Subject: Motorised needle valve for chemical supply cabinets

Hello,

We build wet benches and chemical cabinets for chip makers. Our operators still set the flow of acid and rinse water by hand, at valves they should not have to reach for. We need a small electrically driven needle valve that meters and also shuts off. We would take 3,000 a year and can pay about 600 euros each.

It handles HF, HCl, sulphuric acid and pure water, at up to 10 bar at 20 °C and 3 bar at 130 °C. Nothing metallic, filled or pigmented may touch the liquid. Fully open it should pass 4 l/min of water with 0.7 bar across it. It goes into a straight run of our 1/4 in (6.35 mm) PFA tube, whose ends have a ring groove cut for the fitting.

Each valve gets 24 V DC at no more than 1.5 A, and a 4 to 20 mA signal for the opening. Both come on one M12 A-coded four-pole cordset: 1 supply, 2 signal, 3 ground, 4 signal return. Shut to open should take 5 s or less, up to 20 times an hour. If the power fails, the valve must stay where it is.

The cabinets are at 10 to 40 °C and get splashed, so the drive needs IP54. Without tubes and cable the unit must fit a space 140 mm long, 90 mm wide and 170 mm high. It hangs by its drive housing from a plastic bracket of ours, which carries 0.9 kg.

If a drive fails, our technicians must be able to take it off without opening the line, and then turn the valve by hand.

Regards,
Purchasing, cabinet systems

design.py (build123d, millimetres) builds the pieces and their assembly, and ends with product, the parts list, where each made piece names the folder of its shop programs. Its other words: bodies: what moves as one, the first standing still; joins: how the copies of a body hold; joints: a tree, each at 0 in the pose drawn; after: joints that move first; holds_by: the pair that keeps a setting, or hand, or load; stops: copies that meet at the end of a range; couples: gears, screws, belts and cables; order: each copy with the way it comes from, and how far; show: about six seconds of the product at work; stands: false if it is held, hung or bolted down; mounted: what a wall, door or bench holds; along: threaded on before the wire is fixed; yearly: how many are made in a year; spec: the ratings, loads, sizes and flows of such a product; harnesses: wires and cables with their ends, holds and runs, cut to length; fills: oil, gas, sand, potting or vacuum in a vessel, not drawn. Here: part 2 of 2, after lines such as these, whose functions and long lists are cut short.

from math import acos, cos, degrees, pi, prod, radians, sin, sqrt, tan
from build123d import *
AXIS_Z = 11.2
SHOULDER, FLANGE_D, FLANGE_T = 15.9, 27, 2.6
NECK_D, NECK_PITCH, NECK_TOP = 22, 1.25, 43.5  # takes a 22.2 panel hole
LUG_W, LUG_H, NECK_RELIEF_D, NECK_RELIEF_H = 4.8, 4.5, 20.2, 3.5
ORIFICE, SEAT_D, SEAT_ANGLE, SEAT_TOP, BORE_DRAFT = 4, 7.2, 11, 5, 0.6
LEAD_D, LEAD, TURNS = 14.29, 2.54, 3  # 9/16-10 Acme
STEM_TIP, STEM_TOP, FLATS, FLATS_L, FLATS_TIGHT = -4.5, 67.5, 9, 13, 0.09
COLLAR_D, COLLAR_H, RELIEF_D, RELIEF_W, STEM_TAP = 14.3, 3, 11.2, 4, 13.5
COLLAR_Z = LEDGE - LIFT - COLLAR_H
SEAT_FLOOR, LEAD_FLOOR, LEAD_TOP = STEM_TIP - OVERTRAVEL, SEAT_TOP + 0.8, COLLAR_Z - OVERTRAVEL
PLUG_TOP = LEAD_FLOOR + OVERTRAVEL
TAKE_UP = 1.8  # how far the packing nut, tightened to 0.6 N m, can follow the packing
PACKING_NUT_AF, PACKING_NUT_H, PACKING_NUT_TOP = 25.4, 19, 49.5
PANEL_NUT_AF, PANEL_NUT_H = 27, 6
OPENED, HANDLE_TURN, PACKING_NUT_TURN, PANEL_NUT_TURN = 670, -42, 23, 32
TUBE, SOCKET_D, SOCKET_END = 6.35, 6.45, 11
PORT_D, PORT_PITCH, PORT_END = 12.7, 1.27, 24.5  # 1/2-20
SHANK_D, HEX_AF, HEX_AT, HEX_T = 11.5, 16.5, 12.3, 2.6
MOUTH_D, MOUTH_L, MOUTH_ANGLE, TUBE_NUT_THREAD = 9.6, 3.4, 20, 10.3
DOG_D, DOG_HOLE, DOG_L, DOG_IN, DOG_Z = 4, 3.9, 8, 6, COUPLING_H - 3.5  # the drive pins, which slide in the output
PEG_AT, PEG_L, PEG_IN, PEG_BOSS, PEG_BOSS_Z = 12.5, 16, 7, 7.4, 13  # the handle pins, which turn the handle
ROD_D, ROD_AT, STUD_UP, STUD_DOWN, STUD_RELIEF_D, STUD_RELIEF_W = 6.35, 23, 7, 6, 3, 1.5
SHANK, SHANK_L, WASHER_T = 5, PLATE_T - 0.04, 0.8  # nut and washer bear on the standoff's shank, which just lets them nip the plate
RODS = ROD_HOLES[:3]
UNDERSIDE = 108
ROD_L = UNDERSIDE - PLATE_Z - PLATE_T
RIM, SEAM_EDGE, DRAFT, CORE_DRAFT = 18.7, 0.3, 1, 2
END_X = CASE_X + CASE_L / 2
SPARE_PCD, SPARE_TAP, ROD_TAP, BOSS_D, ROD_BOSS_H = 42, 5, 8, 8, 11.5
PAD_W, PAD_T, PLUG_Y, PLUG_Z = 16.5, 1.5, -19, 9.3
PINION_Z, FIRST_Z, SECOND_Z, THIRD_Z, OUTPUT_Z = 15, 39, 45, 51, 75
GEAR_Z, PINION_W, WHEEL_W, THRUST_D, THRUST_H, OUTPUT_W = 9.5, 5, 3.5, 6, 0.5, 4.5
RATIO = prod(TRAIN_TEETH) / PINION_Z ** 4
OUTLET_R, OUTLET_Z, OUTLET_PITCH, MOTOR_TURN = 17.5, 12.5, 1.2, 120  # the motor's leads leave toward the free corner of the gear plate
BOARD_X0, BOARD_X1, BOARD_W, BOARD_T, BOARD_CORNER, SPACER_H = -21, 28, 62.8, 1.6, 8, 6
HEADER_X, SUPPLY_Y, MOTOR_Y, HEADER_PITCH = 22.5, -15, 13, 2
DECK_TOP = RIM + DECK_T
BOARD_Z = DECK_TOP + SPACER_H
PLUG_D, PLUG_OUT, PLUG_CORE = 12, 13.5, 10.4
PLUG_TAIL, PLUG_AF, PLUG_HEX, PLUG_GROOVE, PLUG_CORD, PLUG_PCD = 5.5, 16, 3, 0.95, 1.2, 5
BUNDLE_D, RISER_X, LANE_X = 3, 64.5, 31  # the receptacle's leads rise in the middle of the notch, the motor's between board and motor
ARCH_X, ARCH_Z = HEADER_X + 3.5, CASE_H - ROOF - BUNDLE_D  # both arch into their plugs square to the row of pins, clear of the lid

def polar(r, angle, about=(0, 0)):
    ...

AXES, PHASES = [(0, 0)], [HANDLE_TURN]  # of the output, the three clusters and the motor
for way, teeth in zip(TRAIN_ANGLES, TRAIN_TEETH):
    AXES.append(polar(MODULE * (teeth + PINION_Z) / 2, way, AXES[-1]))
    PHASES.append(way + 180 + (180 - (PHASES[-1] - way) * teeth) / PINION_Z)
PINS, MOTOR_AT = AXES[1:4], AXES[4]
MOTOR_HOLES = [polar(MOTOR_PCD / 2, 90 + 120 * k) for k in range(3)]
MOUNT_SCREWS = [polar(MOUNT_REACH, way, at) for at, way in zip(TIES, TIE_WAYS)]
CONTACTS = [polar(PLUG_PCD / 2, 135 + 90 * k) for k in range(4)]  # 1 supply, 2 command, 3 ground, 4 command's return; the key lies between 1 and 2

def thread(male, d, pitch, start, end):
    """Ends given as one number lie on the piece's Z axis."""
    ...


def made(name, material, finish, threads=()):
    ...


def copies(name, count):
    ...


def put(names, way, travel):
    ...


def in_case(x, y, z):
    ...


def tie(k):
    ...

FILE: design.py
BODY_THREADS = [thread(True, NECK_D, NECK_PITCH, SHOULDER + LUG_H + 0.2, NECK_TOP), thread(False, LEAD_D, LEAD, LEAD_FLOOR, LEAD_TOP),
                *[thread(True, PORT_D, PORT_PITCH, (s * (HEX_AT + HEX_T), 0, 0), (s * PORT_END, 0, 0)) for s in (-1, 1)]]
PACKING_NUT_THREADS = [thread(False, NECK_D, NECK_PITCH, 0, PACKING_NUT_H - PACKING_NUT_TOP + NECK_TOP + TAKE_UP)]
PANEL_NUT_THREADS = [thread(False, NECK_D, NECK_PITCH, 0, PANEL_NUT_H)]
TUBE_NUT_THREADS = [thread(False, PORT_D, PORT_PITCH, 0, TUBE_NUT_THREAD)]
BASE_THREADS = [*[thread(False, 4, 0.7, (x, y, 0), (x, y, ROD_TAP)) for x, y in RODS],
                thread(False, PLUG_D, 1, (END_X + PAD_T, PLUG_Y, PLUG_Z), (END_X + PAD_T - PLUG_TAIL, PLUG_Y, PLUG_Z))]
NATURAL, BLUE, RED = "#d5daea plastic", "#0b35c0 plastic", "#b00a14 paint"
MOTOR = "flat brushless DC motor 32 x 16, 24 V 21 W, 8100 rpm, 0.025 N m, 3.5 ohm, Hall sensors, 8 PTFE leads AWG26"
RECEPTACLE = "circular connector M12 A, 4 pins, male, screw-in M12 x 1, 250 V, 4 A, IP67, potted PTFE leads AWG24"
ABOVE, BELOW, LEFT, RIGHT = [0, 0, 1], [0, 0, -1], [-1, 0, 0], [1, 0, 0]
SHUT, OPEN = -OPENED, 360 * TURNS - OPENED
BOARD_TOP, PLUG_BACK = BOARD_Z + BOARD_T, END_X + PAD_T - PLUG_TAIL
# Net, colour and amps, in the order of the pins at both ends; PTFE bears the grease and the motor's heat, and is thin enough to turn under the lid
SUPPLY_LEADS = [("VIN", "brown", 1.2), ("CMD", "white", 0.02), ("GND", "blue", 1.2), ("GND", "black", 0.02)]
MOTOR_LEADS = [("U", "orange", 1), ("V", "yellow", 1), ("W", "green", 1), ("GND", "black", 0.02), ("+5V", "red", 0.02),
               ("HALL1", "white", 0.001), ("HALL2", "grey", 0.001), ("HALL3", "blue", 0.001)]

product = {
    "name": "Electrically actuated PFA needle valve, 1/4 in",
    "yearly": 3000,
    "pieces": {
        **made("Valve body", "PFA", NATURAL, BODY_THREADS),
        **made("Stem", "PFA", NATURAL, [thread(True, LEAD_D, LEAD, PLUG_TOP, COLLAR_Z - RELIEF_W), thread(False, 4, 0.7, STEM_TOP - STEM_TAP, STEM_TOP)]),
        **made("Stem stop", "PFA", NATURAL),
        **made("Lower packing", "PFA", NATURAL),
        **made("Upper packing", "PFA", NATURAL),
        **made("Packing nut", "PFA", BLUE, PACKING_NUT_THREADS),
        **made("Panel nut", "PFA", BLUE, PANEL_NUT_THREADS),
        **made("Front ferrule", "PFA", NATURAL),
        **made("Back ferrule", "PFA", NATURAL),
        **made("Tube nut", "PFA", BLUE, TUBE_NUT_THREADS),
        **made("Handle", "PFA", BLUE),
        **made("Coupling", "acetal (POM)", "#7b8092 plastic"),
        **made("Mounting plate", "PP", "#c4c0cc plastic"),
        **made("Standoff", "stainless steel 303", "polished stainless steel",
               [thread(True, 4, 0.7, -SHANK_L - STUD_DOWN, -SHANK_L - STUD_RELIEF_W), thread(True, 4, 0.7, ROD_L + STUD_RELIEF_W, ROD_L + STUD_UP)]),
        **made("Base", "aluminium A380", RED, BASE_THREADS),
        **made("Lid", "aluminium A380", RED),
        **made("Lid gasket", "rubber NBR", "black rubber"),
        **made("Label", "PET", "white plastic"),
        **made("Output gear", "stainless steel 420", "blackened steel"),
        **made("Output bush", "sintered bronze", "bronze"),
        **made("First gear", "sintered steel", "steel"),
        **made("Second gear", "sintered steel", "steel"),
        **made("Third gear", "sintered steel", "steel"),
        **made("Motor pinion", "sintered steel", "steel"),
        **made("Gear plate", "aluminium 5052-H32", "aluminium"),
        **made("Control board", "FR4", "green plastic"),
        "Motor": {"bought": MOTOR, "material": "steel and copper", "finish": "steel", "grams": 55, "threads": [thread(False, 3, 0.5, (x, y, 0), (x, y, 4)) for x, y in MOTOR_HOLES]},
        "Motor shaft": {"bought": MOTOR, "material": "steel", "finish": "steel", "grams": 2.3},
        "Receptacle shell": {"bought": RECEPTACLE, "material": "brass, nickel plated", "finish": "nickel", "grams": 6,
                             "threads": [thread(True, PLUG_D, 1, -PLUG_TAIL, 0)]},
        "Receptacle insert": {"bought": RECEPTACLE, "material": "pa66", "finish": "yellow plastic", "grams": 1.5},
        "Receptacle pin": {"bought": RECEPTACLE, "material": "brass, gold plated", "finish": "gold", "grams": 0.11},
        "Upper bush": {"bought": "flanged sintered bush 8 x 12 x 8, flange 16 x 2", "material": "sintered bronze SINT-A50, oil-soaked", "finish": "bronze", "grams": 4.5},
        "Gear pin": {"bought": "hardened dowel pin 3 m6 x 18, steel, ISO 8734", "material": "hardened steel, 60 HRC", "finish": "ground steel", "grams": 1},
        **{name: {"bought": f"hardened dowel pin {DOG_D} m6 x {length}, stainless C1, ISO 8734", "material": "stainless steel 420", "finish": "stainless steel", "grams": length / 10}
           for name, length in (("Drive pin", DOG_L), ("Handle pin", PEG_L))},
        "Board spacer": {"bought": "male-female hexagon standoff M3 x 6 + 8, 5.5 across flats, brass", "material": "brass", "finish": "brass", "grams": 1.5,
                         "threads": [thread(True, 3, 0.5, -8, 0), thread(False, 3, 0.5, SPACER_H - 4.5, SPACER_H)]},
        "Tie mount": {"bought": "screw-on cable tie mount 17 x 8 x 5.8, for M3 and 2.5 ties, nylon", "material": "pa66", "finish": "white plastic", "grams": 0.4},
        "Lock washer": {"bought": "spring lock washer M4, DIN 7980, square section, 4.1 x 7 x 1.2", "material": "stainless steel", "finish": "stainless steel", "grams": 0.2},
        "Receptacle seal": {"bought": "ORING 12x1.2", "material": "rubber NBR", "finish": "black rubber"},
        # Squeezed 11% and greased, the ring drags about 0.2 N m, which the torque settings allow for
        "Output seal": {"bought": "ORING 32x1.8", "material": "rubber NBR", "finish": "black rubber"},
        **{name: {"bought": size, "material": "stainless steel", "finish": "stainless steel"} for name, size in (
            ("Handle screw", "ISO4762 M4x25"), ("Lid screw", "ISO4762 M4x30"), ("Plate screw", "ISO4762 M3x8"), ("Board screw", "ISO4762 M3x5"),
            ("Motor screw", "ISO10642 M3x6"), ("Mount screw", "ISO4762 M3x5"), ("Standoff nut", "ISO4032 M4"), ("Standoff washer", "ISO7089 M4"))},
    },
    "bodies": {
        "frame": ["Base-1"],
        "rotor": ["Motor shaft-1", "Motor pinion-1"],
        "first": ["First gear-1"], "second": ["Second gear-1"], "third": ["Third gear-1"],
        "output": ["Output gear-1"],
        "stem": ["Stem-1", "Handle-1", "Coupling-1", "Lock washer-1", "Handle screw-1", *copies("Drive pin", 2), *copies("Handle pin", 2)],
    },
    "joins": [["Output bush-1", "Base-1", "press"], ["Upper bush-1", "Gear plate-1", "press"], ["Motor pinion-1", "Motor shaft-1", "press"], ["Label-1", "Base-1", "glue"],
              *[[pin, "Base-1", "press"] for pin in copies("Gear pin", 3)], *[[pin, "Coupling-1", "press"] for pin in copies("Drive pin", 2) + copies("Handle pin", 2)],
              *[[part, "Handle-1", "press"] for part in ("Stem-1", *copies("Handle pin", 2))]],
    "fills": [{"in": "Base-1", "of": "PTFE grease", "litres": 0.005}],  # on teeth, pins, bushes and the output seal
    "joints": [
        {"name": "motor", "type": "hinge", "on": "frame", "moves": "rotor", "at": [*MOTOR_AT, UNDERSIDE + DECK_TOP], "axis": ABOVE, "range": [SHUT * RATIO, OPEN * RATIO]},
        *[{"name": name, "type": "hinge", "on": "frame", "moves": name, "at": [*at, UNDERSIDE + GEAR_Z], "axis": ABOVE} for name, at in zip(("output", "third", "second", "first"), AXES)],
        {"name": "valve", "type": "screw", "on": "frame", "moves": "stem", "at": [0, 0, AXIS_Z + LEAD_TOP], "axis": ABOVE, "pitch": LEAD, "range": [SHUT, OPEN],
         "holds_by": ["Lower packing-1", "Stem-1"]},
    ],
    "couples": [
        {"follows": "first", "drive": "motor", "ratio": -PINION_Z / FIRST_Z, "between": ["First gear-1", "Motor pinion-1"]},
        {"follows": "second", "drive": "first", "ratio": -PINION_Z / SECOND_Z, "between": ["Second gear-1", "First gear-1"]},
        {"follows": "third", "drive": "second", "ratio": -PINION_Z / THIRD_Z, "between": ["Third gear-1", "Second gear-1"]},
        {"follows": "output", "drive": "third", "ratio": -PINION_Z / OUTPUT_Z, "between": ["Output gear-1", "Third gear-1"]},
        {"follows": "valve", "drive": "output", "ratio": 1, "between": ["Drive pin-1", "Output gear-1"]},  # two pins that slide in slots
    ],
    "stops": [{"joint": "valve", "at": SHUT, "between": ["Stem-1", "Valve body-1"]}, {"joint": "valve", "at": OPEN, "between": ["Stem-1", "Stem stop-1"]}],
    "harnesses": [  # J3 takes only the programmer's plug, with the lid off
        # The receptacle is screwed in with its crimped leads loose; sleeve and housing go on after, and the gear plate's open notch comes down round them
        {"name": "Supply", "after": "Receptacle insert-1",
         "ends": {"m12": {"on": "Receptacle insert-1", "by": "lead", "at": in_case(PLUG_BACK, PLUG_Y, PLUG_Z), "out": LEFT,
                          "pins": {str(k + 1): in_case(PLUG_BACK, PLUG_Y + v, PLUG_Z - u) for k, (u, v) in enumerate(CONTACTS)}},
                  "j1": {"board": "Control board-1", "ref": "J1", "fitted_in_place": True, "after": "Board screw-4"}},
         "holds": {"sleeve": {"at": in_case(RISER_X, PLUG_Y, RIM - 3), "along": ABOVE}, "tie": tie(0)},
         "runs": [["m12", 10, "sleeve"], {"via": ["sleeve", 23, in_case(RISER_X, PLUG_Y, DECK_TOP), "tie"], "cover": "sleeve"},
                  ["tie", 38, in_case(*MOUNT_SCREWS[0], BOARD_TOP + 1), in_case(LANE_X + 1, SUPPLY_Y - 1, BOARD_TOP + 4), in_case(ARCH_X, SUPPLY_Y, ARCH_Z), "j1"]],
         "wires": [[net, f"m12.{k + 1}", f"j1.{k + 1}", f"AWG24 PTFE {colour}", amps] for k, (net, colour, amps) in enumerate(SUPPLY_LEADS)]},
        {"name": "Motor", "after": "Board screw-4",
         "ends": {"motor": {"on": "Motor-1", "by": "lead", "at": in_case(*polar(-OUTLET_R, MOTOR_TURN, MOTOR_AT), DECK_TOP + OUTLET_Z),
                            "out": [*polar(-1, MOTOR_TURN), 0], "row": [*polar(1, MOTOR_TURN + 90), 0], "pitch": OUTLET_PITCH},
                  "j2": {"board": "Control board-1", "ref": "J2"}},
         "holds": {"tie": tie(1)},
         "runs": [["motor", 30, "tie", 36, in_case(LANE_X, 0, BOARD_TOP + 1), in_case(LANE_X, MOTOR_Y - 1, BOARD_TOP + 6), in_case(ARCH_X, MOTOR_Y, ARCH_Z), "j2"]],
         "wires": [[net, f"motor.{k + 1}", f"j2.{k + 1}", f"AWG26 PTFE {colour}", amps] for k, (net, colour, amps) in enumerate(MOTOR_LEADS)]},
    ],
    "order": [
        put("Valve body-1", ABOVE, 0), put("Stem-1", ABOVE, 60), put("Stem stop-1", ABOVE, 50), put("Lower packing-1", ABOVE, 50), put("Upper packing-1", ABOVE, 50),
        *[put(f"{name}-{k}", way, 20) for k, way in ((1, LEFT), (2, RIGHT)) for name in ("Front ferrule", "Back ferrule", "Tube nut")],
        put("Mounting plate-1", ABOVE, 70), put("Panel nut-1", ABOVE, 60), put("Packing nut-1", ABOVE, 50), put("Handle-1", ABOVE, 25),
        {"group": "coupling", "steps": [{"put": ["Coupling-1"]}, *[put(f"Drive pin-{k + 1}", [*polar(1, HANDLE_TURN + 180 * k), 0], 20) for k in range(2)],
                                        put(copies("Handle pin", 2), BELOW, 20)]},
        put("@coupling", ABOVE, 15), put("Lock washer-1", ABOVE, 30), put("Handle screw-1", ABOVE, 55),
        {"group": "actuator", "steps": [
            {"put": ["Base-1"]}, put("Output seal-1", ABOVE, 25), put("Output bush-1", ABOVE, 25), put(copies("Gear pin", 3), ABOVE, 25),
            put("Receptacle seal-1", RIGHT, 10), put(["Receptacle shell-1", "Receptacle insert-1", *copies("Receptacle pin", 4)], RIGHT, 20),
            put("Output gear-1", ABOVE, 35), put("Second gear-1", ABOVE, 25), put("Third gear-1", ABOVE, 25), put("First gear-1", ABOVE, 25),
            {"group": "deck", "steps": [
                {"put": ["Gear plate-1"]}, put("Upper bush-1", BELOW, 15), put(copies("Tie mount", 2), ABOVE, 10), put(copies("Mount screw", 2), ABOVE, 15),
                put(["Motor-1", "Motor shaft-1"], ABOVE, 20), put(copies("Motor screw", 3), BELOW, 15), put("Motor pinion-1", BELOW, 15)]},
            put("@deck", ABOVE, 25), put(copies("Plate screw", 2), ABOVE, 30), put(copies("Board spacer", 4), ABOVE, 30), put("Control board-1", ABOVE, 20),
            put(copies("Board screw", 4), ABOVE, 20), {"group": "lid", "steps": [{"put": ["Lid-1"]}, put("Lid gasket-1", BELOW, 10)]}, put("@lid", ABOVE, 30),
            put(copies("Lock washer", 5)[1:], ABOVE, 15), put(copies("Lid screw", 4), ABOVE, 40), put("Label-1", [0, -1, 0], 10), put(copies("Standoff", 3), BELOW, 15)]},
        put("@actuator", ABOVE, 110), put(copies("Standoff washer", 3), BELOW, 30), put(copies("Standoff nut", 3), BELOW, 30),
    ],
    "show": [{"move": {"motor": SHUT * RATIO}, "seconds": 2}, {"move": {"motor": OPEN * RATIO}, "seconds": 3}, {"move": {"motor": 0}, "seconds": 1.5}],
    "stands": False,
    "mounted": ["Base-1", "Mounting plate-1"],  # by the lower ends of the tapped corner holes, and by the plate's tongue
    "spec": {
        # 12.4 bar holds to 21 C and falls to 3.4 at 148 C; range_c is the liquid's, the actuator takes 0 to 70 C
        "volts": 24, "watts": 27, "ip": 56, "bar": 12.4, "range_c": [-17, 148], "rpm": 60, "grams": 760,
        "wetted": ["Valve body-1", "Stem-1", "Stem stop-1", "Lower packing-1", *copies("Front ferrule", 2)], "meets": ["HF", "HCl", "H2SO4", "pure water"],
        "mates": [*[["Valve body-1", "1/4 in grooved tube fitting", [s * PORT_END, 0, AXIS_Z], [s, 0, 0]] for s in (-1, 1)], ["Receptacle shell-1", "M12x1"]],
        "flows": [{"of": "acid", "bar": 12.4, "in": [-SOCKET_END - 5, 0, AXIS_Z], "out": [SOCKET_END + 5, 0, AXIS_Z],
                   "open": {"motor": OPEN * RATIO}, "shut": {"motor": SHUT * RATIO}, "bore": ORIFICE}],
        # The actuator gives up to 2.26 N m. For this valve, which shuts with 0.6, the switches are set to 0.7 at the stem, and resistor R15
        # of the bridge's current trip holds it to 0.8 whatever switches and program ask. Each setting is approached from the open side.
        "work": [{"drive": "motor", "by": "motor", "out": "output", "travel": 360 * TURNS, "newtons": 2260, "rated": 25}],
        "loads": [{"in": "Valve body-1", "bar": 12.4}, {"joint": "output", "newton_metres": 2.26}, {"joint": "valve", "newton_metres": 0.8}],
    },
}
